Physiotherapy clinics and rehabilitation departments treat stiff necks with a steady, measured push on the neck of a lying patient. Done by hand, it tires the therapist and nobody knows the force. They need a motorised traction therapy table: a padded table on castors, adjustable in height, with a powered head that pushes on the neck and shows the force. Clinics order from a medical dealer's catalogue, so it must arrive ready to use and be serviceable by a local technician.

The therapist places the head by hand; it must not drop when released. The patient holds a means of stopping. After any stop or power cut, the push must come off unaided. Spilt drinks and daily wiping are normal.

The maker is a sheet-metal and welding shop with a small machine shop. Dedicated tooling may cost 20,000 euros in all, and two people assemble.

| Item | Target or limit |
|---|---|
| Volume | 200 a year |
| Factory cost | 1,600 euros |
| Patient | 150 kg |
| Lean of top, 1,500 N on mattress edge | 1° at most |
| Lying surface | at least 1,750 x 550 mm |
| Lowest lying height | 820 mm at most |
| Height travel | 180 mm, within 30 s |
| Working push | 20 kg (200 N) |
| Greatest push | 300 N, then release |
| Powered push travel | 100 mm, 7 mm/s at most |
| Force reading | within 10 N |
| Head placement | 90 mm each way across; 40° each way from upright |
| Contact height above mattress, head upright | 100 to 270 mm |
| Finger room under descending top | 25 mm |
| Mass | 160 kg at most |
| Length; doorway | 2.2 m; 900 mm |
| Supply | 230 V, 150 W |
| Safety | IEC 60601-1 |

The designer's answer:

**What the patient and the push ask for**

Two load cases rule. A 150 kg patient lies on the top, or sits on its edge 308 mm off the centre line, a roll moment of 1,500 N x 0.308 m = 462 N m. The head pushes with 300 N, and I add 100 N sideways for a patient who moves.

**Raising the top without rocking it**

Two lifting columns would keep the top level only with synchronised motors, which the cost aim rules out. I take one scissor and one bought bed actuator. With about 90 kg of moving table, the lift carries (150 + 90) x 9.8 = 2.35 kN. An actuator lying flat at the scissor's foot would need 2.35 / tan 30.5° = 4.0 kN, all of it through the arms. Upright under the top it needs just 2.35 kN of its rated 6 kN. Its worm and screw hold without power.

The arms are 50 x 8 mm steel, 800 mm between pivots, and swing from 30.5° to 47.1°. Pins of 16 mm run in bronze bushes. The free ends roll on 39.9 mm acetal rollers in grooves milled to 40 mm. Shim packs take up the width errors of the welded frames.

Roll is resisted by twisting the tubes that join the arms. The side force is 462 / 0.252 = 1.83 kN; times the 0.689 m reach, that is 1,260 N m on four braces, or about 316 N m each. A closed 60 x 40 tube with 2 mm walls would take this at 36 MPa, but the top would lean about 0.8°. The braces therefore have 4 mm walls, which bring this down to 20 MPa and about 0.46°. Bending in the arms adds about 0.2°.

**Frames, skins and the gap for fingers**

Base and top are welded from 60 x 30 x 2 steel tube, with 40 x 20 ties under the mattress; only the base rails have 3 mm walls. The head-end castors stand 628 mm from the table's middle, where about 2 kN on the very end of the mattress tips the table. At 478 mm about 1,050 N would do it, less than a 150 kg patient weighs. Over the 1,320 mm between the castors, the roll moment puts 462 / 0.37 = 1.25 kN more on one base rail and as much less on the other. They bend about 0.6 mm each, which is 0.18° of lean; 2 mm walls would give 0.25°. Covers are 1.2 mm steel, cut by laser and folded, since 200 a year does not pay for press tools. An outer pedestal shell stands on the base and an inner one hangs from the top. The outer stops 37 mm below the tray's floor, and I expect about 30 mm to remain under an edge load.

The mattress is 1,938 x 616 mm, at 737 mm when low.

**Carrying the head over the neck**

A single post beside the table would see 300 N at up to 422 mm, or 127 N m, and sway with it. Two A-frames of 19 x 1.5 mm stainless tube carry the push mostly along their legs. A 32 mm bar joins them, 573 mm above the mattress.

Motors for placement would add three drives to the cost, so cross-slide, tilt and depth are set by hand. A slit aluminium block slides 100 mm each way on the bar and clamps the head's 45 mm sleeve, which has 120 mm of depth setting. Dog screws in keyways end both slides. A sprung pad drags on the sleeve with 130 N x 0.45 = 58 N against the head's 33 N, so it stays up when unclamped.

**A tilt lock that does not drop the head**

The tilt joint must hold 300 N x 50 mm + 100 N x 493 mm + 6.7 N m of head weight = 71 N m. A greased 12° cone gives 8.8 N m per kN of pull. With 100 N on its lever, an M8 stud pulls 11.6 kN, which holds 102 N m. A 1,030 N spring under its own nut keeps 9 N m of drag with the lever open, more than the 6.7 N m of weight.

**A screw that pushes and stays**

A ball screw would run back under load and need a brake. A Tr 12 x 3 screw in a bronze nut holds by friction. The motor is a 24 V planetary unit of 158 rpm and 0.6 N m. In line with the rod, its 72 mm body would replace a 25 mm gear case and hang the contact tips 47 mm lower, at 246 mm when backed off, short of the 270 asked. So it sits beside the rod and drives through 18, 32 and 26 teeth.

Speed is 158 x 18/26 x 3 / 60 = 5.5 mm/s. With 92% in the gears and 46% in the screw, each N m gives 1,280 N. Less 50 N of wiper drag, 300 N needs 0.27 N m. The driver's limit of 0.85 A, about 0.51 N m, caps the push near 600 N, below the load cell's 980 N.

**Measuring the push and nothing else**

A load cell bolted rigidly to the tips would also read side loads. Instead a hardened 12 mm rod floats in two ball bushes and only touches a domed button on the cell. The head can therefore push but not pull, which is all the clinic asks. Two soft 26 mm balls touch the patient.

**Taking the force off**

An isolated 24 V, 150 W medical supply sits under a welded hood, with drains in the tray around it. Stop buttons on the terminal and the tray's far side, and the patient's hand switch, open one contactor. Whenever the drive supply is dead, a relay runs the head back on 24 V or on a small NiMH reserve. Comparators separate from the controller do the same at 300 N, on a broken cell lead, or if the motor's current shows 80 N more than the cell.

The lift's lead is a coil inside the arms. The terminal's lead climbs inside a leg. The head's lead loops outside, with a plug at each end.

**Where tooling money goes**

The terminal's two large shells are moulded in ABS and take most of the tooling money. The small pendant shells are sintered nylon and need no mould. Shafts, hubs and the head's tubes are turned; the gear case and clamp block are milled.

**Assembly and service**

The base goes together first, then scissor, actuator, shells and the welded top. The head is built on the bench and hung between the A-frames. The mattress then goes on with four screws from below, and the loose pads come last. The electrical plate hangs 250 mm down in its service loops with everything plugged in. A hand wheel winds the rod 2 mm a turn. With the rod backed off, the wheel stays 25 mm from the clamp block, and the screw heads on the moving tube's foot stay 28 mm from the sleeve. A tube 10 mm shorter would leave 15 and 18 mm, and both gaps could pinch a finger.

**Check against the brief**

The model that follows still lacks the 200 kg castors with their foot bar, the soft cap on the motor's can and the membrane over the terminal's keys, and may not be released without them.

- Cost and tooling: not costed; parts, labour and moulds have to be priced against the 1,600 and 20,000 euros before release. Hand-set axes, one bought actuator, common tube and folded sheet serve them.
- Patient: lying in the middle, the head-end castors carry about 0.8 kN each against 0.98 kN rated, a margin that an uneven floor can use up. With the patient sitting on the mattress edge at mid-length, the nearest castor sees about 1.2 kN, and more nearer the head end: missed. A 200 kg castor is the remedy.
- Lean: 0.46° from the braces, 0.2° from the arms and 0.18° from the base rails make 0.84°, which leaves little for the top rails' bending and the play in the joints. Their share has to be worked out, also for a load near the mattress's ends, and the whole is to be tested; 3 mm walls would stiffen the top rails.
- Lying surface and height: met, 1,938 x 616 mm against 1,750 x 550, and 737 mm when low against 820, rising to 917 mm.
- Lift time: 22.5 s at rated speed, to be timed under load.
- Working push: met, 200 N needs 0.2 N m of the motor's 0.6. Release at 300 N, and after a stop or power cut: to be tested.
- Push travel: the switches cut the motor up to 3 mm early at each end, so hard stops 100 mm apart would leave as little as 94 mm. They lie 106 mm apart, which leaves 106 - 2 x 3 = 100 mm: met. Speed: 5.5 mm/s rated, unloaded speed to be tested.
- Reading: about 5 N of bush friction expected, to be tested.
- Placement: met, 100 mm and 45° each way against 90 mm and 40°, and 67 to 293 mm above the mattress with the head upright, against 100 to 270. At 45° the lowest contact rises to about 180 or 250 mm, depending on the side.
- Finger room: about 36 mm unloaded, under the inner shell's flange; to be tested under load.
- Mass: the pieces sum to about 145 kg; to be weighed with the stronger castors.
- Length and doorway: met, 2,000 mm and about 780 mm over the tilt lever and pendant, against 2,200 and 900.
- Supply: 230 V met. Lift starting at 4.6 A and head at 0.85 A would draw 131 W at 24 V, or 149 W at 88% efficiency, without the electronics. The relay board therefore blocks the lift while the head runs. The lift alone takes 110 W; with 15 W allowed for the electronics, of which the terminal's converter gives 5 W, that is 125 / 0.88 = 142 W of the 150. The 15 W and the 88% are assumed, so the draw has to be measured; if it is too high, the relay board must hold the lift's starting current lower.
- IEC 60601-1: to be tested.
- Spills and wiping: missed. The terminal's keys stand in unsealed gaps of 0.4 mm and need a membrane over them; hood, drains and the pendant's seals then have to prove themselves under water.

Weak spots to cure or watch: brake pedals are reached only with the castor swung outward: missed. The 200 kg castors must lock from a foot bar; the bar's way from castor to castor, and sockets for the stems that it works through, have to be worked out. With the head tilted, the motor's can may touch the patient before the tips do: missed. A soft cap on it must open one of the load cell's wires when pressed, which backs the head off and needs no further core in the head's full lead; its switch, the way of its wires and the force that opens it have to be worked out. The screw's lead angle is 5.2° against a friction angle near 5.9°, a thin margin for self-locking. The greased screw must be shown to hold 300 N without power; if it creeps, screw and nut must change to Tr 12 x 2, at 3.3°.

design.py (build123d, millimetres) builds the pieces and their assembly, and ends with product, the parts list, where each made piece names the folder of its shop programs. Its other words: bodies: what moves as one, the first standing still; joins: how the copies of a body hold; joints: a tree, each at 0 in the pose drawn; stops: copies that meet at the end of a range; loops: pins that close a linkage; couples: gears, screws, belts and cables; followers: pushed along until they touch; springs: their two ends; cables: drawn only; order: each copy with the way it comes from, and how far; show: about six seconds of the product at work; along: threaded on before the wire is fixed; carries: the load of its use; yearly: how many are made in a year; spec: the ratings, loads, sizes and flows of such a product; drives: what moves each axis; tools: tool points with their payload. Part 1 of 5:

FILE: design.py
"""Motorised traction therapy table: castor base, scissor lift, padded top, gantry and force head."""

from functools import cache
from math import acos, asin, cos, degrees, pi, radians, sin, tan

from build123d import *


X, Y, Z = Vector(1, 0, 0), Vector(0, 1, 0), Vector(0, 0, 1)
SIDES = (-1, 1)
PITCH = {3: 0.5, 4: 0.7, 5: 0.8, 6: 1.0, 8: 1.25, 12: 1.75}
CLEAR = {3: 3.4, 4: 4.5, 5: 5.5, 6: 6.6, 8: 9.0}
SLIP = 0.05  # running clearance, off the shaft
LEAD_IN = 0.5
FLOAT = 1.5  # each way, of a screw in a pattern that spans a weldment

# Sheet of all covers
SHEET, BEND_R = 1.2, 1.2
FOLD = SHEET + BEND_R

# Base
BASE_X, BASE_L, BASE_W, BASE_Z, BASE_EDGE = 32, 1480, 620, 125, 75  # reaches toward the head, so that a patient on the mattress's end does not tip the table
DECK_W, DECK_Z = 430, 255
CASTOR_SPAN, CASTOR_Y, WHEEL_D, TRAIL = 1320, 275, 100, 35
CASTOR_TURN = (208, -25, 170, 15)

# Welded frames of 60 x 30 x 2 and 40 x 20 x 2 tube; the base rails have a thicker wall
TUBE_A, TUBE_B, TUBE_WALL, TUBE_R = 60, 30, 2, 4
TIE_W, TIE_H = 40, 20
RAIL_Y, BASE_RAIL_L, BASE_RAIL_WALL, TOP_RAIL_L, BEAM_L = 185, 1400, 3, 1820, 600
LOW_Z = DECK_Z - SHEET - TUBE_A / 2
BEAM_Z = LOW_Z - TUBE_A / 2 - TUBE_B / 2
SOCKET_D, SOCKET_L, SOCKET_NECK, RIVET_NUT_D = 28, 40, 24, 7
CASTOR_H = BEAM_Z - TUBE_B / 2 - SOCKET_L

# Tray
TRAY_L, TRAY_W, TRAY_H, RIM_Z, RIM_W = 2000, 680, 140, 700, 28
CUT_L, CUT_H = 97, 62
TRAY_Z = RIM_Z - TRAY_H
PAN_RISE, HEM_R, HEM_LEG = 10, 0.6, 6  # the floor lies above the sides' hemmed lower edges
FLOOR_Z = TRAY_Z + PAN_RISE
PAN_Z = FLOOR_Z + SHEET
PAN_W = TRAY_W - 2 * SHEET
TIE_Z, TIE_L, TIE_ACCESS_D = 670, PAN_W, 18
HIGH_Z = TIE_Z - TIE_H / 2 - TUBE_A / 2

# Pedestal: the outer shell stands on the base and ends a finger's gap under the tray
# 1500 N on the mattress's edge, the rollers' play and the inner shell's flange take 7 mm of the gap, and leave 30 against the 25 that a finger needs
PEDESTAL_X, PEDESTAL_L, PEDESTAL_W, FINGER_GAP = 158, 866, 410, 37
INNER_L, INNER_W, INNER_H, INNER_SEAM_Y, INNER_FLANGE = 848, 366, 290, 45, 45
OUTER_FLANGE, OUTER_LIP, SHELL_RELIEF, SHELL_SEAM, SHELL_PITCH = 28, 16, 25, 0.25, 300
OUTER_H = FLOOR_Z - DECK_Z - FINGER_GAP
SHELL_SCREW_Y = PEDESTAL_W / 2 + 13
STRAP_L, STRAP_W, STRAP_T, STRAP_HOLES = 230, 44, 4, (22, 200)
WELL_L, DECK_WELL_W, PAN_WELL_W = 826, 338, 362

# Scissor lift
LIFT = 180
ARM_L, ARM_W, ARM_T, PIVOT_X = 800, 50, 8, -200
ARM_ANGLE = degrees(asin((HIGH_Z - LOW_Z) / ARM_L))
INNER_ARM_Y, OUTER_ARM_Y = 118, 134
BRACE, BRACE_AT = (60, 40, 4, 6), (100, 620)  # width, height, wall and corner; the braces' torsion keeps the top from rolling
PIN_D, CLIP_D, CLIP_T, CLIP_GROOVE = 16, 12, 1.3, 1.35
BUSH_D, BUSH_FLANGE_D, BUSH_FLANGE_T, BUSH_TIGHT = 20, 26, 1.9, 0.06
BOSS_D, BOSS_Y, BOSS_L = 30, 144.2, 60
SPACER_L, SPACER_D, SPACER_BORE = OUTER_ARM_Y - INNER_ARM_Y, 24, 16.5
SHIM_BORE, SHIM_D, SHIM_T = 16.1, 22, 4  # each pack is made up to its gap, from 0 to 8, and so takes up 2 mm on the width of every weldment
TRACK_L, TRACK_X, TRACK_H, TRACK_W, TRACK_WALL = 190, 415, 50, 25, 5
TRACK_GAP, ROLLER_PLAY = TRACK_H - 2 * TRACK_WALL, 0.1
ROLLER_D, ROLLER_BORE, ROLLER_W, ROLLER_L, ROLLER_Y = TRACK_GAP - ROLLER_PLAY, PIN_D + SLIP, 13, 17, 142.2
JACK_X, EYE_W, EYE_D = -20, 26, 10
LUG_W, LUG_T, LUG_H, FORK_W = TUBE_A - 2 * TUBE_R, 5, 25, EYE_W + 0.8
BEARER_Z = HIGH_Z + TUBE_B / 2 - 3
JACK_Z = BEAM_Z + TUBE_B / 2 + LUG_H
JACK_L = BEARER_Z - TUBE_B / 2 - LUG_H - JACK_Z
# The lift's lead is a coil, 200 long when shut, that stands stretched between a clamp on each bearer, well inside the arms
LEAD_D, LEAD_Y, LEAD_COIL_D, LEAD_TURNS, CLAMP_T, CLAMP_REACH, CLAMP_PILOT = 6, -80, 18, 33, 1.5, 11, 3.3

# Mattress and pads
CLOTH, HEM = 1, 20
MATTRESS_L, MATTRESS_W, MATTRESS_TOP, MATTRESS_CORNER, MATTRESS_EDGE = 1938, 616, 737, 16, 9
BOARD_Z, BOARD_T = TIE_Z + TIE_H / 2, 15
MATTRESS_H = MATTRESS_TOP - BOARD_Z
BOARD_SCREW_Y, TEE_D = 260, 7.5
BACK_PAD, BACK_PAD_X = (500, 400, 11, 22), 286  # length, width, thickness at the head end and at the foot end
FOOT_PAD, FOOT_PAD_X = (200, 340, 27, 11), 858
PAD_R, PAD_INSET = 5, 3
PILLOW, PILLOW_X = (262, 166, 84, 68, 13), -662  # length, width, height, corner, edge
NECK_PAD, NECK_PAD_AT = (220, 150, 25, 60, 11), (-612, 185)
TUB_L, TUB_W, TUB_H, TUB_CORNER, TUB_WALL, TUB_DRAFT, TUB_RIM = 268, 172, 62, 71, 1.5, 6, 8

# Gantry
BAR_X, BAR_Z, BAR_D, BAR_WALL, JOURNAL_D = -630, 1310, 32, 5, 28
LEG_D, LEG_WALL, LEG_L, LEG_ANGLE, LEG_Y, LEG_TOP_X = 19, 1.5, 632, 17.5, 322.5, 14
LEG_FLAT, LEG_HOLES, LEG_PORT, PORT_D, LEG_DOG = 58, (13, 32), 108, 11, 4
COLLAR_D, COLLAR_L, COLLAR_AT = 25, 22, {-1: 198, 1: 152}  # plain collars on legs of one piece
PLATE_L, PLATE_T, PLATE_TOP, PLATE_R, PLATE_Z = 496, 6, 756, 55, 655
PLATE_Y = LEG_Y - LEG_WALL - PLATE_T
PLATE_BOLTS, PLATE_BOLT_Z = (-200, 0, 200), 668
SILL_L, SILL_H, SILL_T = 500, 40, 8  # the bar that takes the foot plate
TIE_X = (BAR_X - (SILL_L + TIE_W) / 2, BAR_X + (SILL_L + TIE_W) / 2, 55, 470, 885)
BOARD_SCREWS = [(x, s * BOARD_SCREW_Y) for x in TIE_X[1::2] for s in SIDES]
HUB_D, HUB_L, HUB_Y, HUB_BORE_L, HUB_FLAT = 64, 52, 287, 23, 28
HUB_LEG = LEG_Y - HUB_Y
# Inside of the hubs
HUB_SET_AT, HUB_SET_THREAD, HUB_SCREWS, HUB_WAY_D = 14, 18, [(-9, 20), (-9, 45)], 9
CONE_D, CONE_ANGLE, CONE_Z, CONE_SEAT = 56, 12, (-5, 12), 14  # across at the hub's inner face, half angle, ends, depth of the seat
CONE_SPIGOT_D, CONE_SPIGOT_L, CONE_THREAD, CONE_PIN_Z, CONE_PIN_D, CONE_PIN_L = 23, 30, 18, -20, 8, 30
TILT_SPRING = (4, 20, 4, 36.5, 30)  # wire, outside, coils, free and fitted length: 1030 N
THRUST_D, THRUST_T, RACE_T, TILT_NUT_H = 21, 4, 1, 9.4  # needle thrust bearing AXK 0821 between two washers AS 0821; flange nut DIN 6927
SPRING_Z = (HUB_L + RACE_T, HUB_L + RACE_T + TILT_SPRING[4])
CUP_D, CUP_BORE, CUP_L, CUP_FLOOR = 28, 21.5, 47, 5
TILT_STUD_Z, TILT_STUD_L, TILT_THREAD, TILT_HANDLE = -5, 120, 15, 100
STOP_PIN_D, STOP_PIN_L, STOP_PIN_Z, STOP_R, STOP_DEPTH = 8, 36, 5.5, 23, 10.5
KEEPER_Z, KEEPER_W, KEEPER_DEPTH = 15, 6, 1.5
BAR_SHOULDER, BAR_ENDS = HUB_Y - 0.2, (-HUB_Y - CONE_Z[0], HUB_Y + HUB_BORE_L - 1)  # far and near end

# Clamp block; x across the head, z up its rod, the origin on the crossbar
TILT, TILT_RANGE, CROSS, DEPTH = 35, 45, 100, 120
ROD_X, BLOCK_X, BLOCK_W, BLOCK_H, BLOCK_EDGE, SLIT = 50, (-40, 90), 64, 70, 1, 2
HINGE_X, HINGE_FLOOR = 20, -5  # the cut that leaves the bar's jaw a thin hinge
BAR_LEVER_X, DEPTH_LEVER = -28, (81, -24)
DOG_D, KEYWAY_W, BAR_KEYWAY, SLEEVE_KEYWAY = 5.5, 5.6, 2, 1.3
# A sprung pad on the far side drags on the sleeve with 130 N x (0.25 + 0.2) = 58 N, against the head's 33 N
DRAG_SPRING = (1.8, 10, 6, 22, 18)  # wire, outside, coils, free and fitted length
DRAG_Z, DRAG_PAD_D, DRAG_PAD_T, DRAG_WEAR = -20, 10.4, 7, 1
DRAG_CUP_D, DRAG_BORE, DRAG_THREAD_D, DRAG_NOSE, DRAG_FLOOR, DRAG_FLATS = 20, 11, 16, 8, 3, (17, 8)

# Force head; heights along the rod, from the crossbar
RETRACT, EXTEND = 45, 61  # to the hard stops; the limit switches cut the motor up to 3 before each, and leave 100
SLEEVE_D, SLEEVE_BORE, SLEEVE_Z = 45, 40, (-33, 226)
CAP_D, CAP_T, CAP_SPIGOT, CAP_PIN_Z = 47, 10, 22, 215
GUIDE_L, GUIDE_FLANGE, GUIDE_D, WIPER_Z, WIPER_D, WIPER_W = 28, 2, 40.5, 5, 37.5, 2.1
RAM_D, RAM_BORE, RAM_Z = 35, 32, (-112, 115)  # long enough to keep a finger's gap under sleeve and clamp
# Inside of the tubes
PISTON_L, PISTON_SPIGOT, PISTON_PIN_Z, PISTON_PIN_D = 12, 22, 106, 4
QUILL_D, QUILL_WALL, QUILL_Z, QUILL_THREAD, QUILL_NOSE = 16, 1.5, (-10, SLEEVE_Z[1]), 12, 2
NUT_D, NUT_Z, NUT_SOCKET = 19.8, (-32, 4), 14
SCREW_D, SCREW_LEAD, SCREW_Z, SCREW_COLLAR, SHAFT_D = 12, 3, (-136, 54), 10, 8
SCREW_ROOT, NUT_BORE, NUT_ROOT, TR_FLOOR, TR_ANGLE = 8.5, 9, 12.5, 1, 30  # Tr 12 x 3, ISO 2904
BEARING_D, BEARING_W, BEARING_Z = 22, 7, -120
FOOT_D, FOOT_T, FOOT_SPIGOT, FOOT_BORE, FOOT_SCREW_R, RAM_SCREW_Z = 54, 6, 18, 18, 22, -100
FOOT_SCREWS = [(FOOT_SCREW_R * cos(radians(a)), FOOT_SCREW_R * sin(radians(a))) for a in (60, 120, 240, 300)]
RAM_SCREWS = (0, 120, 240)
STRIP_W, STRIP_T, STRIP_R, STRIP_Z = 7, 1, 14.5, (-111, 102)
LIMIT_Z = (NUT_Z[0] - RETRACT + 3, NUT_Z[1] + EXTEND - 3)
WIRE_SLOT_W, WIRE_SLOT_R, PLUG_SLOT_W, PLUG_SLOT_Z = 4, 12, 8, -102
# Gear case
LID_Z, LID_T, CASE_H, CASE_FLOOR = RAM_Z[0] - FOOT_T, 5, 20, 6
CASE_X, CASE_W, CASE_R = (-52, 76), 56, (10, 27)
CASE_TOP = LID_Z - LID_T
CASE_Z = CASE_TOP - CASE_H
MODULE, PINION_TEETH, IDLER_TEETH, WHEEL_TEETH, BACKLASH, FACE_W = 1, 18, 32, 26, 0.1, 6
IDLER_X = MODULE * (WHEEL_TEETH + IDLER_TEETH) / 2
MOTOR_X = IDLER_X + MODULE * (IDLER_TEETH + PINION_TEETH) / 2
GEAR_Z, GEAR_HUB_D, GEAR_HUB_L, GEAR_PIN_Z, AXLE_D, AXLE_SEAT = SCREW_Z[0], 14, 6.5, 9.3, 6, 4.4
POCKETS = ((0, 16), (IDLER_X, 18.5), (MOTOR_X, 18))  # place and radius
WIRE_POCKET, WIRE_HOLE = (-47, -18.5, 16), (-40, 10)  # from, to, width; place, diameter
POST_D, POST_L, POST_THREAD = 8, 75, 12
POSTS = [(i * 26, j * 22) for i in SIDES for j in SIDES]
LID_SCREWS = [(52, s * 22.5) for s in SIDES]
BOX_SCREWS = [(-42, s * 20) for s in SIDES]
CASE_DOWEL = (-42, 14)
MOTOR_D, MOTOR_L, MOTOR_PILOT, MOTOR_PCD, MOTOR_SHAFT, MOTOR_FLAT = 36, 72, 22, 28, 6, 2.5
STEM_D, STEM_FLAT, STEM_NECK, STEM_Z = 6, 2.5, 10, (18.5, 29)  # the pinion's stem, from its lower face
KNOB_D, KNOB_HUB, KNOB_T, KNOB_FLUTES, KNOB_SCREW_Z = 32, (14, 6), 6, 12, 3
CAN_D, CAN_L, CAN_FLOOR, CAN_EDGE, CAN_SCREW_Z = 41, 80, 2, 4, -12
CELL_W, CELL_T, CELL_H, CELL_Z, CELL_SINK = 51, 13, 64, CASE_Z - 1.6, 18
YOKE_L, YOKE_T = 64, 8
YOKE_Z = CASE_Z - POST_L
PROBE_D, PROBE_L, PROBE_SPIGOT, PROBE_FLANGE_D, PROBE_FLANGE_T, PROBE_SCREW_R = 30, 70, 26, 48, 4, 19
PROBE_SCREWS = [(PROBE_SCREW_R * cos(radians(a)), PROBE_SCREW_R * sin(radians(a))) for a in range(0, 360, 90)]
# Inside of the guide housing
PUSH_D, PUSH_L, PUSH_PIN_D, PUSH_KEYWAY, PUSH_FLOAT = 12, 80, 4, (2, 1.3), 0.5  # the keyway's length and depth
BALL_BUSH_D, BALL_BUSH_L, LAND_BORE = 21, 30, 13  # LM12UU
BUTTON_H = CELL_Z - CELL_H - YOKE_Z
CROSSHEAD, CROSSHEAD_Z, CROSSHEAD_SOCKET = (20, 56, 11), -290, 8  # width, length, thickness
TIP_Z, TIP_D, TIP_Y, TIP_STUD = -312, 26, 19, (20, 9)  # the stud's length, and how far it goes into the crosshead
BOX_X, BOX_W, BOX_H, BOX_SOCKET_Z = (CASE_X[0], -32), 26, 54, -35
DUCT_X, DUCT_Y, DUCT_Z, DUCT_WALL = (-43, -35), (8, 16), (0.5 - POST_L, -68), 1.2  # the motor wires' duct: down from the box, and along behind the cell
GX_D, GX_FLANGE, GX_SCREWS = 16, (32, 20, 2), (-12.5, 12.5)  # flanged GX16 socket

# Terminal; x right, y up, z toward the viewer, the origin on the seam
TERMINAL_W, TERMINAL_H, TERMINAL_R, FRONT_D, REAR_D, WALL, DRAFT = 266, 164, 8, 18, 32, 3, 1
LIP_H, SHELL_SEAT, INSERT_PAD_H, CABLE_NOTCH = 2.5, 3, 8, (22, 27)
PANEL_INSET, PANEL_DEPTH = 12, 1.5
WINDOW_X, WINDOW_Y, WINDOW_W, WINDOW_H = -53, (36, 2, -32), 99, 29
DIGIT_PITCH, PANE_T = 15, 2
DIGITS = [(WINDOW_X + DIGIT_PITCH * (k - 2.5), y) for y, first in zip(WINDOW_Y, (1, 1, 0)) for k in range(first, 6)]
LAMPS = [(WINDOW_X - 41, y + s * 6) for y in WINDOW_Y[:2] for s in SIDES]
KEY_D, KEY_PITCH = 11, 16.5
KEYS = [(56 + KEY_PITCH * i, -8 + KEY_PITCH * j) for j in range(2, -3, -1) for i in (-1, 0, 1)]
PCB_T, MAIN_PCB, MAIN_PCB_Z = 1.6, (216, 132), 1.6
MAIN_PCB_SCREWS = [(x, y) for x in (-102, 24, 102) for y in (-60, 60)] + [(24, -8), (88, -8)]
SHELL_SCREWS = [(i * 117, j * 66) for i in SIDES for j in SIDES]
TERMINAL_Y = -340
STAND_L, STAND_T, STAND_Y, STAND_SINK = 104, 16, (TERMINAL_Y, TERMINAL_Y + REAR_D + INSERT_PAD_H), 11.3
TERMINAL_Z = BAR_Z + HUB_FLAT + STAND_T + 0.5 + TERMINAL_H / 2
STAND_HOLE, STAND_HOLE_AT = 22, (3, -HUB_Y - 32)  # cable way
REAR_SOCKET, TOP_STOP_AT, TOP_STOP_D = (70, -55), (-70, 16), 16  # the head's socket in the back, and the stop button in the top
BRACKET_T, BRACKET_X, BRACKET_ROWS = 6, 42, (-64, 8)  # the plate behind the terminal

# Pendant; x across, y up its length, z toward the viewer
PENDANT_L, PENDANT_W, PENDANT_HALF, PENDANT_WALL, PENDANT_TAPER = 166, 60, 12, 2.5, (13, 24)
PENDANT_FACET = (22, 4)  # the face falls toward the cord: length, drop
PENDANT_AT, PENDANT_TURN = (-441, -353.5, 743), 42
PENDANT_KEYS = [(i * 11, y) for y in (62, 41) for i in SIDES]
PENDANT_PCB, PENDANT_PCB_Y, PENDANT_PCB_Z = (46, 58), 40, -3.1
PENDANT_PCB_SCREWS = [(s * 17, 24) for s in SIDES]
PENDANT_SCREWS = [(s * 22, y) for s in SIDES for y in (2, -50)] + [(0, 75)]
# Seals: a foam gasket in a rebate behind the seam, squeezed by a third; a rubber washer under each key, squeezed by a fifth
PENDANT_LEDGE, PENDANT_LIP, GASKET_T, GASKET_SEAT, CORD_HOLE = 5, 1.2, 1.5, 1, 6.4
BUTTON_D, BUTTON_CAP, BUTTON_SEAL, BUTTON_SQUEEZE = 12, 15, 1, 0.2
CLIP_AT, CLIP_W, CLIP_WALL, CLIP_REACH = 89, 16, 2.5, 19
CORD_D, COIL_D, COIL_TURNS, HAND_TURNS = 4, 15, 54, 48

# Electrics under the foot end
HATCH_X, HATCH, HATCH_MARGIN = 755, (270, 340), 20
HATCH_SCREWS = [(i * (HATCH[0] - HATCH_MARGIN) / 2, j * (HATCH[1] - HATCH_MARGIN) / 2) for i in SIDES for j in SIDES]
SUPPLY, SUPPLY_AT = (97, 159, 30), (-60, 65)
SUPPLY_SCREWS = [(i * 27, j * 45) for i in SIDES for j in SIDES]
RELAY_PCB, RELAY_AT, STANDOFF_H = (110, 80), (-50, -100), 8
RELAY_SCREWS = [(i * 50, j * 35) for i in SIDES for j in SIDES]
INLET_AT, INLET_CUT, INLET_SCREWS = (88, 30), (28, 48), 40
EARTH_STUDS, GLAND_AT, VENTS = ((88, -45), (35, -25)), (60, -125), [(25 + 12 * k, 110) for k in range(7)]
RESERVE, RESERVE_AT, RESERVE_LUG = (88, 48, 24), (60, -86), (10, 3)  # the battery that backs the head off; length and thickness of its lugs
RESERVE_SCREWS = [(RESERVE_AT[0] + s * (RESERVE[0] + RESERVE_LUG[0]) / 2, RESERVE_AT[1]) for s in SIDES]
STOP_AT = (-90, 630)
# The patient's hand switch, in its clip on the far side: grip, the clip's strip, and the places of clip and gland
HAND_D, HAND_L, HOLDER_T, HOLDER_W, HOLDER_FOOT = 24, 90, 0.6, 14, 6
HOLDER_AT, SIDE_GLAND_AT = (400, 650), (-20, 630)
HOOD, HOOD_EARTH_AT, HOOD_GLAND_Z = (266, 334, 75), (85, 70), 50
HOOD_GLANDS = {"stop": 95, "patient": 135, "lift": -95, "terminal": -135}
DRAIN_D, DRAINS = 8, [(i * 860, j * 280) for i in SIDES for j in SIDES]
BASE_EARTH_Y, RING_T = -100, 0.8
GRIP_X, GRIP_Y, GRIP_H = (100, 320, 530), {"stop": 240, "patient": 295, "lift": -240, "terminal": -295}, 8


# ---------------------------------------------------------------- features

def at(point, axis=Z, across=None):
    """A place whose z is the axis."""
    return Plane(Vector(point), x_dir=across, z_dir=axis).location


def radial(angle):
    return Vector(cos(radians(angle)), sin(radians(angle)), 0)


def rod(d, point, way, length, mode=Mode.ADD):
    with Locations(at(point, way)):
        Cylinder(d / 2, length, align=(Align.CENTER, Align.CENTER, Align.MIN), mode=mode)


def bore(d, point, way, depth):
    rod(d, point, way, depth, Mode.SUBTRACT)


def tapped(d, point, way, depth):
    """A blind thread, drilled three pitches deeper."""
    bore(d, point, way, depth)
    bore(d - PITCH[d], point, way, depth + 3 * PITCH[d])


def countersink(d, point, way):
    with Locations(at(point, way)):
        Cone(d / 2, 0, d / 2, align=(Align.CENTER, Align.CENTER, Align.MIN), mode=Mode.SUBTRACT)


def slab(xs, ys, zs, mode=Mode.ADD):
    with Locations((sum(xs) / 2, sum(ys) / 2, sum(zs) / 2)):
        Box(abs(xs[1] - xs[0]), abs(ys[1] - ys[0]), abs(zs[1] - zs[0]), mode=mode)


def notch(xs, ys, zs):
    slab(xs, ys, zs, Mode.SUBTRACT)


def both(size):
    return -size / 2, size / 2


def outline(points, plane=Plane.XY, corner=fillet):
    """A closed outline; a third number rounds that corner."""
    with BuildSketch(plane) as sketch:
        with BuildLine():
            Polyline(*[p[:2] for p in points], close=True)
        make_face()
        for u, v, *size in points:
            if size and size[0]:
                corner(sketch.vertices().sort_by_distance((u, v, 0))[0], size[0])
    return sketch.sketch


def turned(points):
    """The half section (radius, z) of a turned piece; a third number chamfers that corner."""
    return outline(points, Plane.XZ, chamfer)


def folded(points, plane):
    """The section of a folded sheet: one face runs through the points, and the metal lies to its left."""
    path = [Vector(p) for p in points]
    ways = [(b - a).normalized() for a, b in zip(path, path[1:])]
    face, back = [], []
    for point, before, after in zip(path, ways[:1] + ways, ways + ways[-1:]):
        left, turn = Z.cross(before + after).normalized(), before.cross(after).Z
        inner = point + left * (SHEET / left.dot(Z.cross(after)))
        radii = (0, 0) if abs(turn) < 1e-9 else (FOLD, BEND_R) if turn > 0 else (BEND_R, FOLD)
        face.append((point.X, point.Y, radii[0]))
        back.append((inner.X, inner.Y, radii[1]))
    return outline(face + back[::-1], plane)


def rounded(length, width, radius, z=0, centre=(0, 0)):
    with BuildSketch(Plane.XY.offset(z)) as sketch:
        with Locations(centre):
            RectangleRounded(length, width, radius)
    return sketch.sketch


def hexagon(flats, z=0):
    with BuildSketch(Plane.XY.offset(z)) as sketch:
        RegularPolygon(flats / 2, 6, major_radius=False)
    return sketch.sketch


def box_tube(length, width, height, wall=TUBE_WALL, corner=TUBE_R):
    """A length of rectangular tube along x."""
    with BuildSketch(Plane.YZ) as section:
        RectangleRounded(width, height, corner)
        RectangleRounded(width - 2 * wall, height - 2 * wall, corner - wall, mode=Mode.SUBTRACT)
    extrude(section.sketch, length / 2, both=True)


def keyway(plane, length, width, depth):
    with BuildSketch(plane) as slot:
        SlotCenterToCenter(length, width)
    extrude(slot.sketch, depth, mode=Mode.SUBTRACT)


def helical_groove(floor, mouth, low, high, shift=0):
    """The groove of a right-hand Tr 12 x 3 thread between two heights; floor and mouth are radii."""
    narrow, wide = TR_FLOOR / 2, TR_FLOOR / 2 + abs(mouth - floor) * tan(radians(TR_ANGLE / 2))
    section = outline([(floor, -narrow), (mouth, -wide), (mouth, wide), (floor, narrow)], Plane.XZ)
    turn = sweep(section, Edge.make_helix(SCREW_LEAD, SCREW_LEAD, floor), is_frenet=True, mode=Mode.PRIVATE)
    for k in range(round(low / SCREW_LEAD), round(high / SCREW_LEAD)):
        with Locations((0, 0, k * SCREW_LEAD + shift)):
            add(turn, mode=Mode.SUBTRACT)


def teeth(count, z):
    """Involute spur teeth of 20 degrees, one of them on +x."""
    pitch = MODULE * count / 2
    base, tip, root = pitch * cos(radians(20)), pitch + MODULE, pitch - 1.25 * MODULE
    involute = lambda r: tan(acos(base / r)) - acos(base / r)
    half = lambda r: (pi * MODULE / 2 - BACKLASH) / (2 * pitch) + involute(pitch) - involute(max(r, base))
    start = max(base, root)
    radii = [start + (tip - start) * k / 4 for k in range(5)]
    polar = lambda r, a: (r * cos(a), r * sin(a))
    with BuildSketch(Plane.XY.offset(z)) as sketch:
        with BuildLine():
            for k in range(count):
                middle, step = 2 * pi * k / count, 2 * pi / count
                for s in SIDES:
                    Spline(*[polar(r, middle + s * half(r)) for r in radii])
                    if root < start:
                        Line(polar(root, middle + s * half(root)), polar(start, middle + s * half(start)))
                ThreePointArc(polar(tip, middle - half(tip)), polar(tip, middle), polar(tip, middle + half(tip)))
                ThreePointArc(polar(root, middle + half(root)), polar(root, middle + step / 2), polar(root, middle + step - half(root)))
        make_face()
    return sketch.sketch


# ---------------------------------------------------------------- base

DECK_SCREWS = [PEDESTAL_X + k * SHELL_PITCH for k in (-1, 0, 1)]


def make_base_rail():
    with BuildPart() as rail:
        box_tube(BASE_RAIL_L, TUBE_B, TUBE_A, BASE_RAIL_WALL)
        bore(BOSS_D + 0.2, (PIVOT_X - BASE_X, -TUBE_B / 2, 0), Y, TUBE_B)
        for x in DECK_SCREWS:
            bore(RIVET_NUT_D, (x - BASE_X, 0, TUBE_A / 2), -Z, BASE_RAIL_WALL)
    return rail.part


def make_castor_beam():
    with BuildPart() as beam:
        box_tube(BEAM_L, TUBE_A, TUBE_B)
        for s in SIDES:
            bore(SOCKET_NECK + 0.2, (s * CASTOR_Y, 0, -TUBE_B / 2), Z, TUBE_B)
    return beam.part


BASE_BEARER_L, TOP_BEARER_L = 2 * RAIL_Y + TUBE_B + 20, 2 * RAIL_Y - TUBE_B
CLAMP_HOLE = (LEAD_Y - CLAMP_REACH, -TUBE_A / 2, 0)


def make_base_bearer():  # carries the lift actuator, its lead's clamp and the base's earth stud
    with BuildPart() as bearer:
        box_tube(BASE_BEARER_L, TUBE_A, TUBE_B)
        bore(4, (BASE_EARTH_Y, 0, TUBE_B / 2), -Z, TUBE_WALL)
        bore(CLAMP_PILOT, CLAMP_HOLE, Y, TUBE_WALL)
    return bearer.part


SOCKET_TOP, SOCKET_THREAD = SOCKET_L + TUBE_B + 3, 30


def make_castor_socket():  # takes the castor's M12 stem, and is welded to both walls of the beam
    with BuildPart() as socket:
        revolve(turned([(0, 0), (SOCKET_D / 2, 0, 1), (SOCKET_D / 2, SOCKET_L), (SOCKET_NECK / 2, SOCKET_L), (SOCKET_NECK / 2, SOCKET_TOP, 1), (0, SOCKET_TOP)]), Axis.Z)
        tapped(12, (0, 0, 0), Z, SOCKET_THREAD)
        countersink(12 + 2 * LEAD_IN, (0, 0, 0), Z)
    return socket.part


def base_section():
    half, deck, edge = BASE_W / 2, DECK_W / 2, BASE_Z + BASE_EDGE
    return [(half, BASE_Z), (half, edge), (deck, DECK_Z), (-deck, DECK_Z), (-half, edge), (-half, BASE_Z)]


def make_base_cover():
    with BuildPart() as cover:
        extrude(folded(base_section(), Plane.YZ), BASE_L / 2, both=True)
        extrude(rounded(WELL_L, DECK_WELL_W, 5, DECK_Z, (PEDESTAL_X - BASE_X, 0)), -SHEET, mode=Mode.SUBTRACT)  # well for the lift
        for x in DECK_SCREWS:
            for s in SIDES:
                bore(5 + 2 * FLOAT, (x - BASE_X, s * RAIL_Y, DECK_Z), -Z, SHEET)
    return cover.part


def make_base_end():
    with BuildPart() as end:
        extrude(outline([(y, z, FOLD * (z > BASE_Z)) for y, z in base_section()]), SHEET, dir=Z)
        extrude(folded(base_section(), Plane.XY), SHEET, dir=Z, mode=Mode.SUBTRACT)
    return end.part


def shell_half(length, width, height, seam=0):
    """The walls of half a pedestal shell, open toward +y; its seams lie so far off the middle."""
    side = -width / 2
    extrude(folded([(-length / 2, seam - SHELL_SEAM), (-length / 2, side), (length / 2, side), (length / 2, -seam - SHELL_SEAM)], Plane.XY), height, dir=Z)
    for e in SIDES:
        for s in SIDES:
            bore(CLEAR[4], (e * length / 2, -e * seam - STRAP_HOLES[0] / 2, (height + s * STRAP_HOLES[1]) / 2), -e * X, SHEET)


def shell_flange(length, width, section, relief, setback=SHELL_RELIEF):
    """A flange on a shell's long wall, set back from the corners for the brake's punch, with a relief between two heights at each end."""
    reach = length / 2 - setback
    notch(both(2 * reach + 4), (-width / 2, SHEET - width / 2), relief)
    extrude(folded([(y - width / 2, z) for y, z in section], Plane.YZ), reach, both=True)


def make_inner_shell():  # hangs from the tray, flange uppermost; its seam screws pass beside the outer shell's straps
    with BuildPart() as shell:
        shell_half(INNER_L, INNER_W, INNER_H, INNER_SEAM_Y)
        shell_flange(INNER_L, INNER_W, [(-INNER_FLANGE, 0), (SHEET, 0), (SHEET, 10)], (0, FOLD + 1))
        for x in DECK_SCREWS:
            bore(CLEAR[4], (x - PEDESTAL_X, -SHELL_SCREW_Y, 0), Z, SHEET)
    return shell.part


def make_outer_shell():  # its flange, and the lip that stiffens its rim
    with BuildPart() as shell:
        shell_half(PEDESTAL_L, PEDESTAL_W, OUTER_H)
        shell_flange(PEDESTAL_L, PEDESTAL_W, [(0, 10), (0, 0), (OUTER_FLANGE, 0)], (0, FOLD + 1), 1.5 * OUTER_FLANGE)
        shell_flange(PEDESTAL_L, PEDESTAL_W, [(OUTER_LIP, OUTER_H), (0, OUTER_H), (0, OUTER_H - 10)], (OUTER_H - FOLD - 1, OUTER_H))
        for x in DECK_SCREWS:
            bore(5 + 2 * FLOAT, (x - PEDESTAL_X, -RAIL_Y, 0), Z, SHEET)
    return shell.part


STRAP_SCREWS = [(i * STRAP_HOLES[0] / 2, j * STRAP_HOLES[1] / 2) for i in SIDES for j in SIDES]


def make_seam_strap():  # joins two shell halves from inside
    with BuildPart() as strap:
        extrude(rounded(STRAP_W, STRAP_L, 3), STRAP_T)
        for x, y in STRAP_SCREWS:
            bore(4, (x, y, 0), Z, STRAP_T)
    return strap.part


# ---------------------------------------------------------------- castor, bought

WHEEL_Z, FIN_W, TYRE_W, RIM_D = WHEEL_D / 2 - CASTOR_H, 22, 20, 82
GUARD_R, GUARD_ANGLES, HUB_CAP_D = (51.5, 54), (105, 195), 72  # the guard over the tyres, and the cap in each wheel


def make_castor_stem():
    with BuildPart() as stem:
        rod(12, (0, 0, 0), Z, 25)
        extrude(hexagon(22), -4)
        rod(14, (0, 0, -4), -Z, 40)
    return stem.part


def make_castor_body():
    with BuildPart() as body:
        with BuildSketch(Plane.XZ):
            with Locations((TRAIL, WHEEL_Z)):
                Circle(WHEEL_D / 2 - 3)
            Polygon((-20, -10), (-20, -62), (0, -85), (50, -40), (40, -20), (20, -10), align=None)
        extrude(amount=FIN_W / 2, both=True)
        with BuildSketch(Plane.XZ) as guard:
            with Locations((TRAIL, WHEEL_Z)):
                Circle(GUARD_R[1])
                Circle(GUARD_R[0], mode=Mode.SUBTRACT)
                Polygon((0, 0), *[tuple(radial(angle) * 2 * WHEEL_D)[:2] for angle in GUARD_ANGLES], align=None, mode=Mode.INTERSECT)
        extrude(guard.sketch, FIN_W / 2 + TYRE_W - 3, both=True)
        revolve(turned([(0, -4), (22, -4, 2), (22, -23, 2), (0, -23)]), Axis.Z)
        bore(14.1, (0, 0, -4), -Z, 40)
        bore(10.1, (TRAIL, -FIN_W, WHEEL_Z), Y, 2 * FIN_W)
    return body.part


def make_castor_pedal():
    with BuildPart() as pedal:
        extrude(outline([(26, -13), (40, -20), (76, -19, 2), (82, -10, 2), (52, -12), (26, -7, 2)], Plane.XZ), 15, both=True)
    return pedal.part


def make_castor_wheel():
    inner, outer = FIN_W / 2 + 0.2, FIN_W / 2 + 0.2 + TYRE_W
    with BuildPart() as wheel:
        half = [(5, inner), (RIM_D / 2, inner), (RIM_D / 2, outer + 1, 2), (20, outer + 4, 60), (0, outer + 4)]
        revolve(outline([(p[0], -p[1], *p[2:]) for p in half[::-1]] + half, Plane.XZ), Axis.Z)
        for s in SIDES:
            revolve(outline([(HUB_CAP_D / 2 + r, s * z) for r, z in ((0, outer), (0.8, outer), (0.8, outer + 4), (0, outer + 4))], Plane.XZ), Axis.Z, mode=Mode.SUBTRACT)
    return wheel.part


def make_castor_tyre():
    with BuildPart() as tyre:
        revolve(outline([(RIM_D / 2, -TYRE_W / 2), (WHEEL_D / 2, -TYRE_W / 2, 5), (WHEEL_D / 2, TYRE_W / 2, 5), (RIM_D / 2, TYRE_W / 2)], Plane.XZ), Axis.Z)
    return tyre.part


# ---------------------------------------------------------------- scissor lift

ARM_HOLES = ((0, BUSH_D), (ARM_L / 2, BUSH_D), (ARM_L, PIN_D))
VENT_D = 10


def make_scissor_arm():
    with BuildPart() as arm:
        with BuildSketch():
            with Locations((ARM_L / 2, 0)):
                SlotCenterToCenter(ARM_L, ARM_W)
        extrude(amount=ARM_T / 2, both=True)
        for x, d in ARM_HOLES + tuple((x, VENT_D) for x in BRACE_AT):
            bore(d, (x, 0, -ARM_T / 2), Z, ARM_T)
    return arm.part


def make_inner_brace():
    with BuildPart() as brace:
        box_tube(2 * INNER_ARM_Y - ARM_T, *BRACE)
    return brace.part


def make_outer_brace():
    with BuildPart() as brace:
        box_tube(2 * OUTER_ARM_Y - ARM_T, *BRACE)
    return brace.part


def make_flanged_bush():  # tight in its reamed seat; the bore closes to 16 as it is pressed in
    seat, inner = (BUSH_D + BUSH_TIGHT) / 2, (PIN_D + 0.04) / 2
    with BuildPart() as bush:
        revolve(turned([(inner, BUSH_FLANGE_T, LEAD_IN), (BUSH_FLANGE_D / 2, BUSH_FLANGE_T, 0.3), (BUSH_FLANGE_D / 2, 0), (seat, 0),
                        (seat, 0.2 - ARM_T, LEAD_IN), (inner, 0.2 - ARM_T, 0.3)]), Axis.Z)
    return bush.part


def make_pivot_boss():
    with BuildPart() as boss:
        revolve(turned([(PIN_D / 2, 0, 1), (BOSS_D / 2, 0, 1), (BOSS_D / 2, BOSS_L, 1), (PIN_D / 2, BOSS_L, 1)]), Axis.Z)
    return boss.part


def make_spacer():
    with BuildPart() as spacer:
        revolve(turned([(SPACER_BORE / 2, 0, LEAD_IN), (SPACER_D / 2, 0, LEAD_IN), (SPACER_D / 2, SPACER_L, LEAD_IN), (SPACER_BORE / 2, SPACER_L, LEAD_IN)]), Axis.Z)
    return spacer.part


def grooved_end(radius, z, way, land=2.5):
    """The end of a pin with a DIN 6799 groove that begins at z and lies toward way."""
    back, end = z + way * CLIP_GROOVE, z + way * (CLIP_GROOVE + land)
    return [(radius, z), (CLIP_D / 2, z), (CLIP_D / 2, back), (radius, back), (radius, end, 0.8), (0, end)]


PIN_R = (PIN_D - SLIP) / 2
PIVOT_GRIP = BOSS_Y + BOSS_L - (INNER_ARM_Y - ARM_T / 2) + SHIM_T + 0.3
CENTRE_GRIP = OUTER_ARM_Y + ARM_T / 2 + SHIM_T + 0.2
ROLLER_GRIP = ROLLER_Y + ROLLER_L - 1


def make_pivot_pin():
    with BuildPart() as pin:
        revolve(turned([(0, 4), (11, 4, 1), (11, 0), (PIN_R, 0), *grooved_end(PIN_R, -PIVOT_GRIP, -1)]), Axis.Z)
    return pin.part


def make_centre_shaft():
    with BuildPart() as shaft:
        revolve(turned(grooved_end(PIN_R, CENTRE_GRIP, 1)[::-1] + grooved_end(PIN_R, -CENTRE_GRIP, -1)), Axis.Z)
    return shaft.part


def make_roller_shaft():
    with BuildPart() as shaft:
        revolve(turned(grooved_end(PIN_R, ROLLER_GRIP, 1)[::-1] + grooved_end(PIN_R, -ROLLER_GRIP, -1)), Axis.Z)
    return shaft.part


def make_roller():
    length = ROLLER_GRIP - ROLLER_Y - 0.2
    with BuildPart() as roller:
        revolve(turned([(ROLLER_BORE / 2, 0, LEAD_IN), (SPACER_D / 2, 0, LEAD_IN), (SPACER_D / 2, length - ROLLER_W), (ROLLER_D / 2, length - ROLLER_W, LEAD_IN),
                        (ROLLER_D / 2, length, 1), (ROLLER_BORE / 2, length, LEAD_IN)]), Axis.Z)
    return roller.part


def make_track():  # its groove is milled to the rollers; it is stitch-welded along its heels with a gauge bar in the groove
    with BuildPart() as track:
        slab(both(TRACK_L), both(TRACK_H), (0, TRACK_W))
        notch(both(TRACK_L), both(TRACK_GAP), (TRACK_WALL, TRACK_W))
    return track.part


def make_lug():  # as wide as the tube's flat, so that it bears beside the webs
    with BuildPart() as lug:
        top = LUG_H + 15
        extrude(outline([(-LUG_W / 2, 0), (LUG_W / 2, 0), (LUG_W / 2, top, 15), (-LUG_W / 2, top, 15)]), LUG_T / 2, both=True)
        bore(EYE_D + 0.5, (0, LUG_H, -LUG_T / 2), Z, LUG_T)
    return lug.part


JACK_TUBE, JACK_MOTOR = JACK_L - 40, (22, 70)  # length of the tube; the motor's axis, across and up


def make_lift_actuator():
    with BuildPart() as case:
        extrude(outline([(-14, -14, 13), (14, -14, 13), (14, 26), (-14, 26)], Plane.XZ), EYE_W / 2, both=True)
        extrude(rounded(76, 88, 22, 24, (0, 10)), 84)
        rod(46, (0, 0, 108), Z, JACK_TUBE - 108)
        rod(64, (30, *JACK_MOTOR), X, 125)
        fillet(case.edges().sort_by(Axis.X)[-1], 6)
        bore(EYE_D + 0.2, (0, -EYE_W, 0), Y, 2 * EYE_W)
        bore(28.1, (0, 0, JACK_TUBE), -Z, 30)
        bore(38.1, (0, 0, JACK_TUBE - 30), -Z, LIFT + 25)
    return case.part


def make_lift_rod():
    piston = JACK_TUBE - 30 - LIFT - 25
    with BuildPart() as ram:
        rod(38, (0, 0, piston), Z, 25)
        rod(28, (0, 0, piston), Z, JACK_L - piston - 22)
        extrude(outline([(-14, JACK_L - 22), (14, JACK_L - 22), (14, JACK_L + 14, 13), (-14, JACK_L + 14, 13)], Plane.XZ), EYE_W / 2, both=True)
        bore(EYE_D + 0.2, (0, -EYE_W, JACK_L), Y, 2 * EYE_W)
    return ram.part


# ---------------------------------------------------------------- top frame and tray

def make_top_rail():
    with BuildPart() as rail:
        box_tube(TOP_RAIL_L, TUBE_B, TUBE_A)
        bore(BOSS_D + 0.2, (PIVOT_X, -TUBE_B / 2, 0), Y, TUBE_B)
    return rail.part


def make_top_bearer():  # takes the lift actuator's push
    with BuildPart() as bearer:
        box_tube(TOP_BEARER_L, TUBE_A, TUBE_B)
        bore(CLAMP_PILOT, CLAMP_HOLE, Y, TUBE_WALL)
    return bearer.part


def make_tie():
    with BuildPart() as tie:
        box_tube(TIE_L, TIE_W, TIE_H)
        for s in SIDES:
            bore(6 + 2 * FLOAT, (s * BOARD_SCREW_Y, 0, -TIE_H / 2), Z, TIE_H)
            bore(TIE_ACCESS_D, (s * BOARD_SCREW_Y, 0, -TIE_H / 2), Z, TUBE_WALL)
    return tie.part


def make_sill():
    with BuildPart() as sill:
        slab(both(SILL_L), both(SILL_T), (BOARD_Z - SILL_H, BOARD_Z))
        for x in PLATE_BOLTS:
            bore(CLEAR[6], (x, -SILL_T / 2, PLATE_BOLT_Z), Y, SILL_T)
    return sill.part


CLINCH_D = 5.4
PAN_NUTS = [(x, s * SHELL_SCREW_Y) for x in DECK_SCREWS for s in SIDES] + [(HATCH_X + x, y) for x, y in HATCH_SCREWS]


def make_tray_pan():  # both ends of the tray, and its floor
    end, knee = TRAY_L / 2, TRAY_Z + CUT_H
    half = [(end - CUT_L * (1 - PAN_RISE / CUT_H), FLOOR_Z), (end, knee), (end, RIM_Z), (end - RIM_W, RIM_Z)]
    with BuildPart() as pan:
        extrude(folded([(-x, z) for x, z in half[::-1]] + half, Plane.XZ), PAN_W / 2, both=True)
        for s in SIDES:
            notch(both(TRAY_L), (s * (TRAY_W / 2 - RIM_W - 0.2), s * TRAY_W), (RIM_Z - FOLD, RIM_Z))
        extrude(rounded(WELL_L, PAN_WELL_W, 5, FLOOR_Z, (PEDESTAL_X, 0)), SHEET, mode=Mode.SUBTRACT)
        extrude(rounded(HATCH[0] - 2 * HATCH_MARGIN, HATCH[1] - 2 * HATCH_MARGIN, 5, FLOOR_Z, (HATCH_X, 0)), SHEET, mode=Mode.SUBTRACT)
        for x, y in PAN_NUTS:
            bore(CLINCH_D, (x, y, FLOOR_Z), Z, SHEET)
        for x, y in BOARD_SCREWS:
            bore(TIE_ACCESS_D + 4, (x, y, FLOOR_Z), Z, SHEET)
        for x, y in DRAINS:
            bore(DRAIN_D, (x, y, FLOOR_Z), Z, SHEET)
    return pan.part


def tray_side(s):
    """The side of the tray toward s, with its rim and its hem; the rim is cut back where the foot plate passes."""
    face, end, curl = s * TRAY_W / 2, TRAY_L / 2, HEM_R + SHEET
    extrude(folded([(face, TRAY_Z + curl), (face, RIM_Z), (face - s * RIM_W, RIM_Z)][::s], Plane.YZ), end, both=True)
    for e in SIDES:
        extrude(outline([(e * (end - CUT_L), TRAY_Z), (e * end, TRAY_Z), (e * end, TRAY_Z + CUT_H)], Plane.XZ), TRAY_W, both=True, mode=Mode.SUBTRACT)
    with BuildSketch(Plane.YZ) as hem:
        with Locations((face - s * curl, TRAY_Z + curl)):
            Circle(curl)
            Circle(HEM_R, mode=Mode.SUBTRACT)
            Rectangle(2 * curl, curl, align=(Align.CENTER, Align.MIN), mode=Mode.SUBTRACT)
        with Locations((face - s * (2 * curl - SHEET / 2), TRAY_Z + curl)):
            Rectangle(SHEET, HEM_LEG, align=(Align.CENTER, Align.MIN))
    extrude(hem.sketch, end - CUT_L, both=True)
    notch((BAR_X - PLATE_L / 2 - 1, BAR_X + PLATE_L / 2 + 1), (0, s * (PLATE_Y + PLATE_T + 0.5)), (RIM_Z - SHEET, RIM_Z))


def make_near_side():
    with BuildPart() as side:
        tray_side(-1)
    return side.part


def make_far_side():
    with BuildPart() as side:
        tray_side(1)
        bore(22.3, (STOP_AT[0], TRAY_W / 2, STOP_AT[1]), -Y, SHEET)  # 22 mm stop button
        for size, (x, z) in ((12.2, SIDE_GLAND_AT), (CLINCH_D, HOLDER_AT)):  # gland and clip of the patient's switch
            bore(size, (x, TRAY_W / 2, z), -Y, SHEET)
    return side.part


# ---------------------------------------------------------------- upholstery

def cushion(length, width, height, corner, edge, inset=0, under=2, mode=Mode.ADD):
    """A block with round corners and edges, or what lies inset within it."""
    with BuildPart() as block:
        extrude(rounded(length - 2 * inset, width - 2 * inset, corner - inset, inset), height - 2 * inset)
        fillet(block.edges().group_by(Axis.Z)[-1], edge - inset)
        fillet(block.edges().group_by(Axis.Z)[0], under - inset)
    add(block.part, mode=mode)


def opening(length, width, corner):
    """What a cover's hem leaves open."""
    return rounded(length - 2 * HEM, width - 2 * HEM, max(corner - HEM, 3))


def cushion_cover(length, width, height, corner, edge, under=2):
    """Vinyl cloth over a cushion, turned under all round."""
    cushion(length, width, height, corner, edge, 0, under)
    cushion(length, width, height, corner, edge, CLOTH, under, Mode.SUBTRACT)
    extrude(opening(length, width, corner), CLOTH, mode=Mode.SUBTRACT)


MATTRESS = (MATTRESS_L, MATTRESS_W, MATTRESS_H, MATTRESS_CORNER, MATTRESS_EDGE)
REBATE = HEM + 2


def make_mattress_board():
    with BuildPart() as board:
        extrude(rounded(MATTRESS_L - 2 * CLOTH, MATTRESS_W - 2 * CLOTH, MATTRESS_CORNER - CLOTH, CLOTH), BOARD_T - CLOTH)
        extrude(rounded(MATTRESS_L - 2 * REBATE, MATTRESS_W - 2 * REBATE, 5), CLOTH)
        for x, y in BOARD_SCREWS:
            bore(TEE_D, (x, y, 0), Z, BOARD_T)
    return board.part


def make_mattress_foam():
    with BuildPart() as foam:
        extrude(rounded(MATTRESS_L - 2 * CLOTH, MATTRESS_W - 2 * CLOTH, MATTRESS_CORNER - CLOTH), MATTRESS_H - BOARD_T - CLOTH)
        fillet(foam.edges().group_by(Axis.Z)[-1], MATTRESS_EDGE - CLOTH)
    return foam.part


def make_mattress_cover():
    with BuildPart() as cover:
        cushion_cover(*MATTRESS)
    return cover.part


def wedge_section(pad, inset, end=0):
    length, _, head, foot = pad
    x = length / 2 - inset - end
    top = lambda u: (head + foot) / 2 + (foot - head) * u / length - inset
    return [(-x, inset), (x, inset), (x, top(x)), (-x, top(-x))]


def wedge(pad, inset=0, mode=Mode.ADD):
    with BuildPart() as block:
        extrude(outline(wedge_section(pad, inset), Plane.XZ), pad[1] / 2 - inset, both=True)
        fillet(block.edges(), PAD_R - inset)
    add(block.part, mode=mode)


def wedge_cover(pad):
    wedge(pad)
    wedge(pad, CLOTH, Mode.SUBTRACT)
    extrude(opening(*pad[:2], PAD_R), CLOTH, mode=Mode.SUBTRACT)


def wedge_core_section(pad):
    return [(x, max(z, 2 * CLOTH)) for x, z in wedge_section(pad, CLOTH, PAD_INSET)]


def wedge_core(pad):
    extrude(outline(wedge_core_section(pad), Plane.XZ), pad[1] / 2 - CLOTH - PAD_INSET, both=True)


def lining(length, width, corner):
    """The cloth that closes a pad from below, sewn to the cover's hem."""
    extrude(rounded(length - HEM - 2, width - HEM - 2, max(corner - HEM / 2, 3), CLOTH), CLOTH)


def cushion_core(length, width, height, corner, edge, under=0):
    with BuildPart() as core:
        extrude(rounded(length - 2 * CLOTH, width - 2 * CLOTH, corner - CLOTH, 2 * CLOTH), height - 3 * CLOTH)
        fillet(core.edges().group_by(Axis.Z)[-1], edge - CLOTH)
        if under:
            fillet(core.edges().group_by(Axis.Z)[0], under - CLOTH)
    return core.part

def make_back_pad_cover():
    with BuildPart() as cover:
        wedge_cover(BACK_PAD)
    return cover.part


def make_back_pad_foam():
    with BuildPart() as foam:
        wedge_core(BACK_PAD)
    return foam.part


def make_back_pad_lining():
    with BuildPart() as cloth:
        lining(*BACK_PAD[:2], PAD_R)
    return cloth.part


def make_foot_pad_cover():
    with BuildPart() as cover:
        wedge_cover(FOOT_PAD)
    return cover.part


def make_foot_pad_foam():
    with BuildPart() as foam:
        wedge_core(FOOT_PAD)
    return foam.part


def make_foot_pad_lining():
    with BuildPart() as cloth:
        lining(*FOOT_PAD[:2], PAD_R)
    return cloth.part


def make_pillow_cover():
    with BuildPart() as cover:
        cushion_cover(*PILLOW)
    return cover.part


def make_pillow_foam():
    return cushion_core(*PILLOW)


def make_pillow_lining():
    with BuildPart() as cloth:
        lining(*PILLOW[:2], PILLOW[3])
    return cloth.part


def make_neck_pad_cover():
    with BuildPart() as cover:
        cushion_cover(*NECK_PAD, NECK_PAD[4])
    return cover.part


def make_neck_pad_foam():
    return cushion_core(*NECK_PAD, NECK_PAD[4])


def make_neck_pad_lining():
    with BuildPart() as cloth:
        lining(*NECK_PAD[:2], NECK_PAD[3])
    return cloth.part


def tub_room(inset, mode=Mode.ADD):
    """The drafted body of the pillow's tub, or the room inset within it."""
    flare = (TUB_H - inset) * tan(radians(TUB_DRAFT))
    size = lambda more, z: rounded(TUB_L + 2 * more, TUB_W + 2 * more, TUB_CORNER + more, z)
    with BuildPart() as room:
        loft([size(-inset, inset), size(flare - inset, TUB_H)])
        fillet(room.edges().group_by(Axis.Z)[0], 3 - inset)
    add(room.part, mode=mode)


TUB_REACH = TUB_H * tan(radians(TUB_DRAFT)) + TUB_RIM


def tub_rim():
    return rounded(TUB_L + 2 * TUB_REACH, TUB_W + 2 * TUB_REACH, TUB_CORNER + TUB_REACH, TUB_H)


def make_pillow_tub():
    with BuildPart() as tub:
        tub_room(0)
        extrude(tub_rim(), -TUB_WALL)
        tub_room(TUB_WALL, Mode.SUBTRACT)
    return tub.part


# ---------------------------------------------------------------- gantry

def leg_way(e):
    """Up a leg; e is -1 for the leg toward the head end."""
    return Vector(-e * sin(radians(LEG_ANGLE)), 0, cos(radians(LEG_ANGLE)))


def on_leg(e, s, along):
    """The point of a leg's axis, so far from its foot."""
    return Vector(BAR_X + e * LEG_TOP_X, s * LEG_Y, BAR_Z) - leg_way(e) * (LEG_L - along)


PLATE_THREADS = [(p.X - BAR_X, p.Z, 5) for p in (on_leg(e, 1, h) for e in SIDES for h in LEG_HOLES)] + [(x, PLATE_BOLT_Z, 6) for x in PLATE_BOLTS]


def make_foot_plate():
    x = PLATE_L / 2
    with BuildPart() as plate:
        extrude(outline([(-x, PLATE_Z, 5), (x, PLATE_Z, 5), (x, PLATE_TOP, PLATE_R), (-x, PLATE_TOP, PLATE_R)]), PLATE_T, dir=Z)
        for x, z, d in PLATE_THREADS:
            bore(d, (x, z, 0), Z, PLATE_T)
    return plate.part


def leg():
    """A tube up z whose foot is pressed flat across y."""
    flat_w, round_z = pi * (LEG_D - LEG_WALL) / 2 + LEG_WALL, LEG_FLAT + 1.2 * LEG_D

    def section(z, width, thickness):
        with BuildSketch(Plane.XY.offset(z)) as sketch:
            SlotOverall(width, thickness)
        return sketch.sketch

    extrude(section(0, flat_w, 2 * LEG_WALL), LEG_FLAT)
    loft([section(LEG_FLAT, flat_w, 2 * LEG_WALL), section(round_z, LEG_D + 0.02, LEG_D)])
    extrude(section(round_z, LEG_D + 0.02, LEG_D), LEG_L - round_z)
    inside = LEG_D - 2 * LEG_WALL
    loft([section(LEG_FLAT + 0.3, flat_w - 2 * LEG_WALL, 0.2), section(round_z, inside + 0.02, inside)], mode=Mode.SUBTRACT)
    extrude(section(round_z, inside + 0.02, inside), LEG_L - round_z, mode=Mode.SUBTRACT)
    for z in LEG_HOLES:
        bore(CLEAR[5], (0, -LEG_WALL, z), Y, 2 * LEG_WALL)
    bore(LEG_DOG + 0.3, (0, -LEG_D, LEG_L - HUB_SET_AT), Y, 2 * LEG_D)  # takes the hub's dog screw


def make_leg():
    with BuildPart() as tube:
        leg()
    return tube.part


def make_cable_leg():
    with BuildPart() as tube:
        leg()
        bore(PORT_D, (0, 0, LEG_PORT), Y, LEG_D)  # the terminal's cable leaves on the inner side
    return tube.part


def make_leg_grommet():  # bought, as it lies on the tube
    with BuildPart() as grommet:
        rod(PORT_D + 2.4, (0, 0, 0), Y, LEG_D)
        with BuildSketch() as lips:
            for radius, mode in zip((0.8, 0, -LEG_WALL, -LEG_WALL - 0.6), 2 * (Mode.ADD, Mode.SUBTRACT)):
                Circle(LEG_D / 2 + radius, mode=mode)
        extrude(lips.sketch, PORT_D, both=True, mode=Mode.INTERSECT)
        with BuildPart(mode=Mode.ADD):
            rod(PORT_D, (0, 0, 0), Y, LEG_D)
            Cylinder(LEG_D / 2 + 0.4, 2 * PORT_D, mode=Mode.INTERSECT)
            Cylinder(LEG_D / 2 - LEG_WALL - 0.3, 2 * PORT_D, mode=Mode.SUBTRACT)
        bore(PORT_D - 2, (0, 0, 0), Y, LEG_D)
    return grommet.part


def make_leg_collar():
    inner, outer = LEG_D / 2 + 0.1, COLLAR_D / 2
    with BuildPart() as collar:
        revolve(turned([(inner, -COLLAR_L / 2, 0.3), (outer, -COLLAR_L / 2, 1.5), (outer, COLLAR_L / 2, 1.5), (inner, COLLAR_L / 2, 0.3)]), Axis.Z)
        bore(3, (0, 0, 0), Y, outer)
    return collar.part


# The hubs: z runs outward along the crossbar from the inner face, y is up
HUB_SOCKETS = [(Vector(e * LEG_TOP_X, 0, HUB_LEG), Vector(e * sin(radians(LEG_ANGLE)), -cos(radians(LEG_ANGLE)), 0)) for e in SIDES]
HUB_SETS = [top + way * HUB_SET_AT for top, way in HUB_SOCKETS]
SOCKET_BORE = LEG_D + 0.1


def hub(seat, screw_way):
    """A hub turned round the half section of its seat; dog screws hold the legs from the hidden face."""
    revolve(turned([*seat, (HUB_D / 2, 0, 1.5), (HUB_D / 2, HUB_L, 1.5), (0, HUB_L)]), Axis.Z)
    for (top, way), point in zip(HUB_SOCKETS, HUB_SETS):
        bore(SOCKET_BORE, top, way, HUB_D / 2 + 5)
        bore(6, point, screw_way, HUB_L)
        bore(CLEAR[6], point + screw_way * HUB_SET_THREAD, screw_way, HUB_L)


def stop_sector():
    """The pocket in which the crossbar's pin swings."""
    ways = [Vector(s * sin(radians(TILT_RANGE)), cos(radians(TILT_RANGE)), 0) for s in SIDES]
    apex = Vector(0, -STOP_PIN_D / 2 / sin(radians(TILT_RANGE)), 0)
    with BuildSketch() as sector:
        Polygon(apex, apex + ways[1] * HUB_D, apex + ways[0] * HUB_D, align=None)
        Circle(STOP_R + 2.5, mode=Mode.INTERSECT)
        fillet(sector.vertices().group_by(Axis.Y)[-1], 2.2)
    return sector.sketch


def make_near_hub():
    with BuildPart() as part:
        hub([(0, HUB_BORE_L), (JOURNAL_D / 2, HUB_BORE_L), (JOURNAL_D / 2, 0, LEAD_IN)], -Z)
        bore(8, (0, 0, KEEPER_Z), -Y, HUB_D)  # a dog screw runs in the journal's groove and keeps the crossbar in
        notch(both(HUB_D), (HUB_FLAT, HUB_D), (0, HUB_L))
        extrude(stop_sector(), STOP_DEPTH, dir=Z, mode=Mode.SUBTRACT)
        for x, z in HUB_SCREWS:
            tapped(5, (x, HUB_FLAT, z), -Y, 10)
        bore(HUB_WAY_D, HUB_SOCKETS[1][0], -HUB_SOCKETS[1][1], HUB_D / 2 + 2)  # in line with the leg, for the table lead
    return part.part


# Tilt lock: a stud draws a greased cone on the crossbar into the far hub, which gives 0.1 x 0.0268 / (sin 12 + 0.1 cos 12) = 8.8 Nm a kN.
# 100 N on the lever (8 Nm) pull with 8000 / (0.199 + 0.415 in the thread + 0.073 in the needle bearing) = 11.6 kN, and hold 102 Nm;
# 300 N of thrust, the head's weight and 100 N across the tips at full reach ask 71.
# The spring has a nut of its own, so it drags with 9 Nm against the 6.7 Nm of the head's weight however far the lever is opened.
def cone_radius(z):
    return CONE_D / 2 - z * tan(radians(CONE_ANGLE))
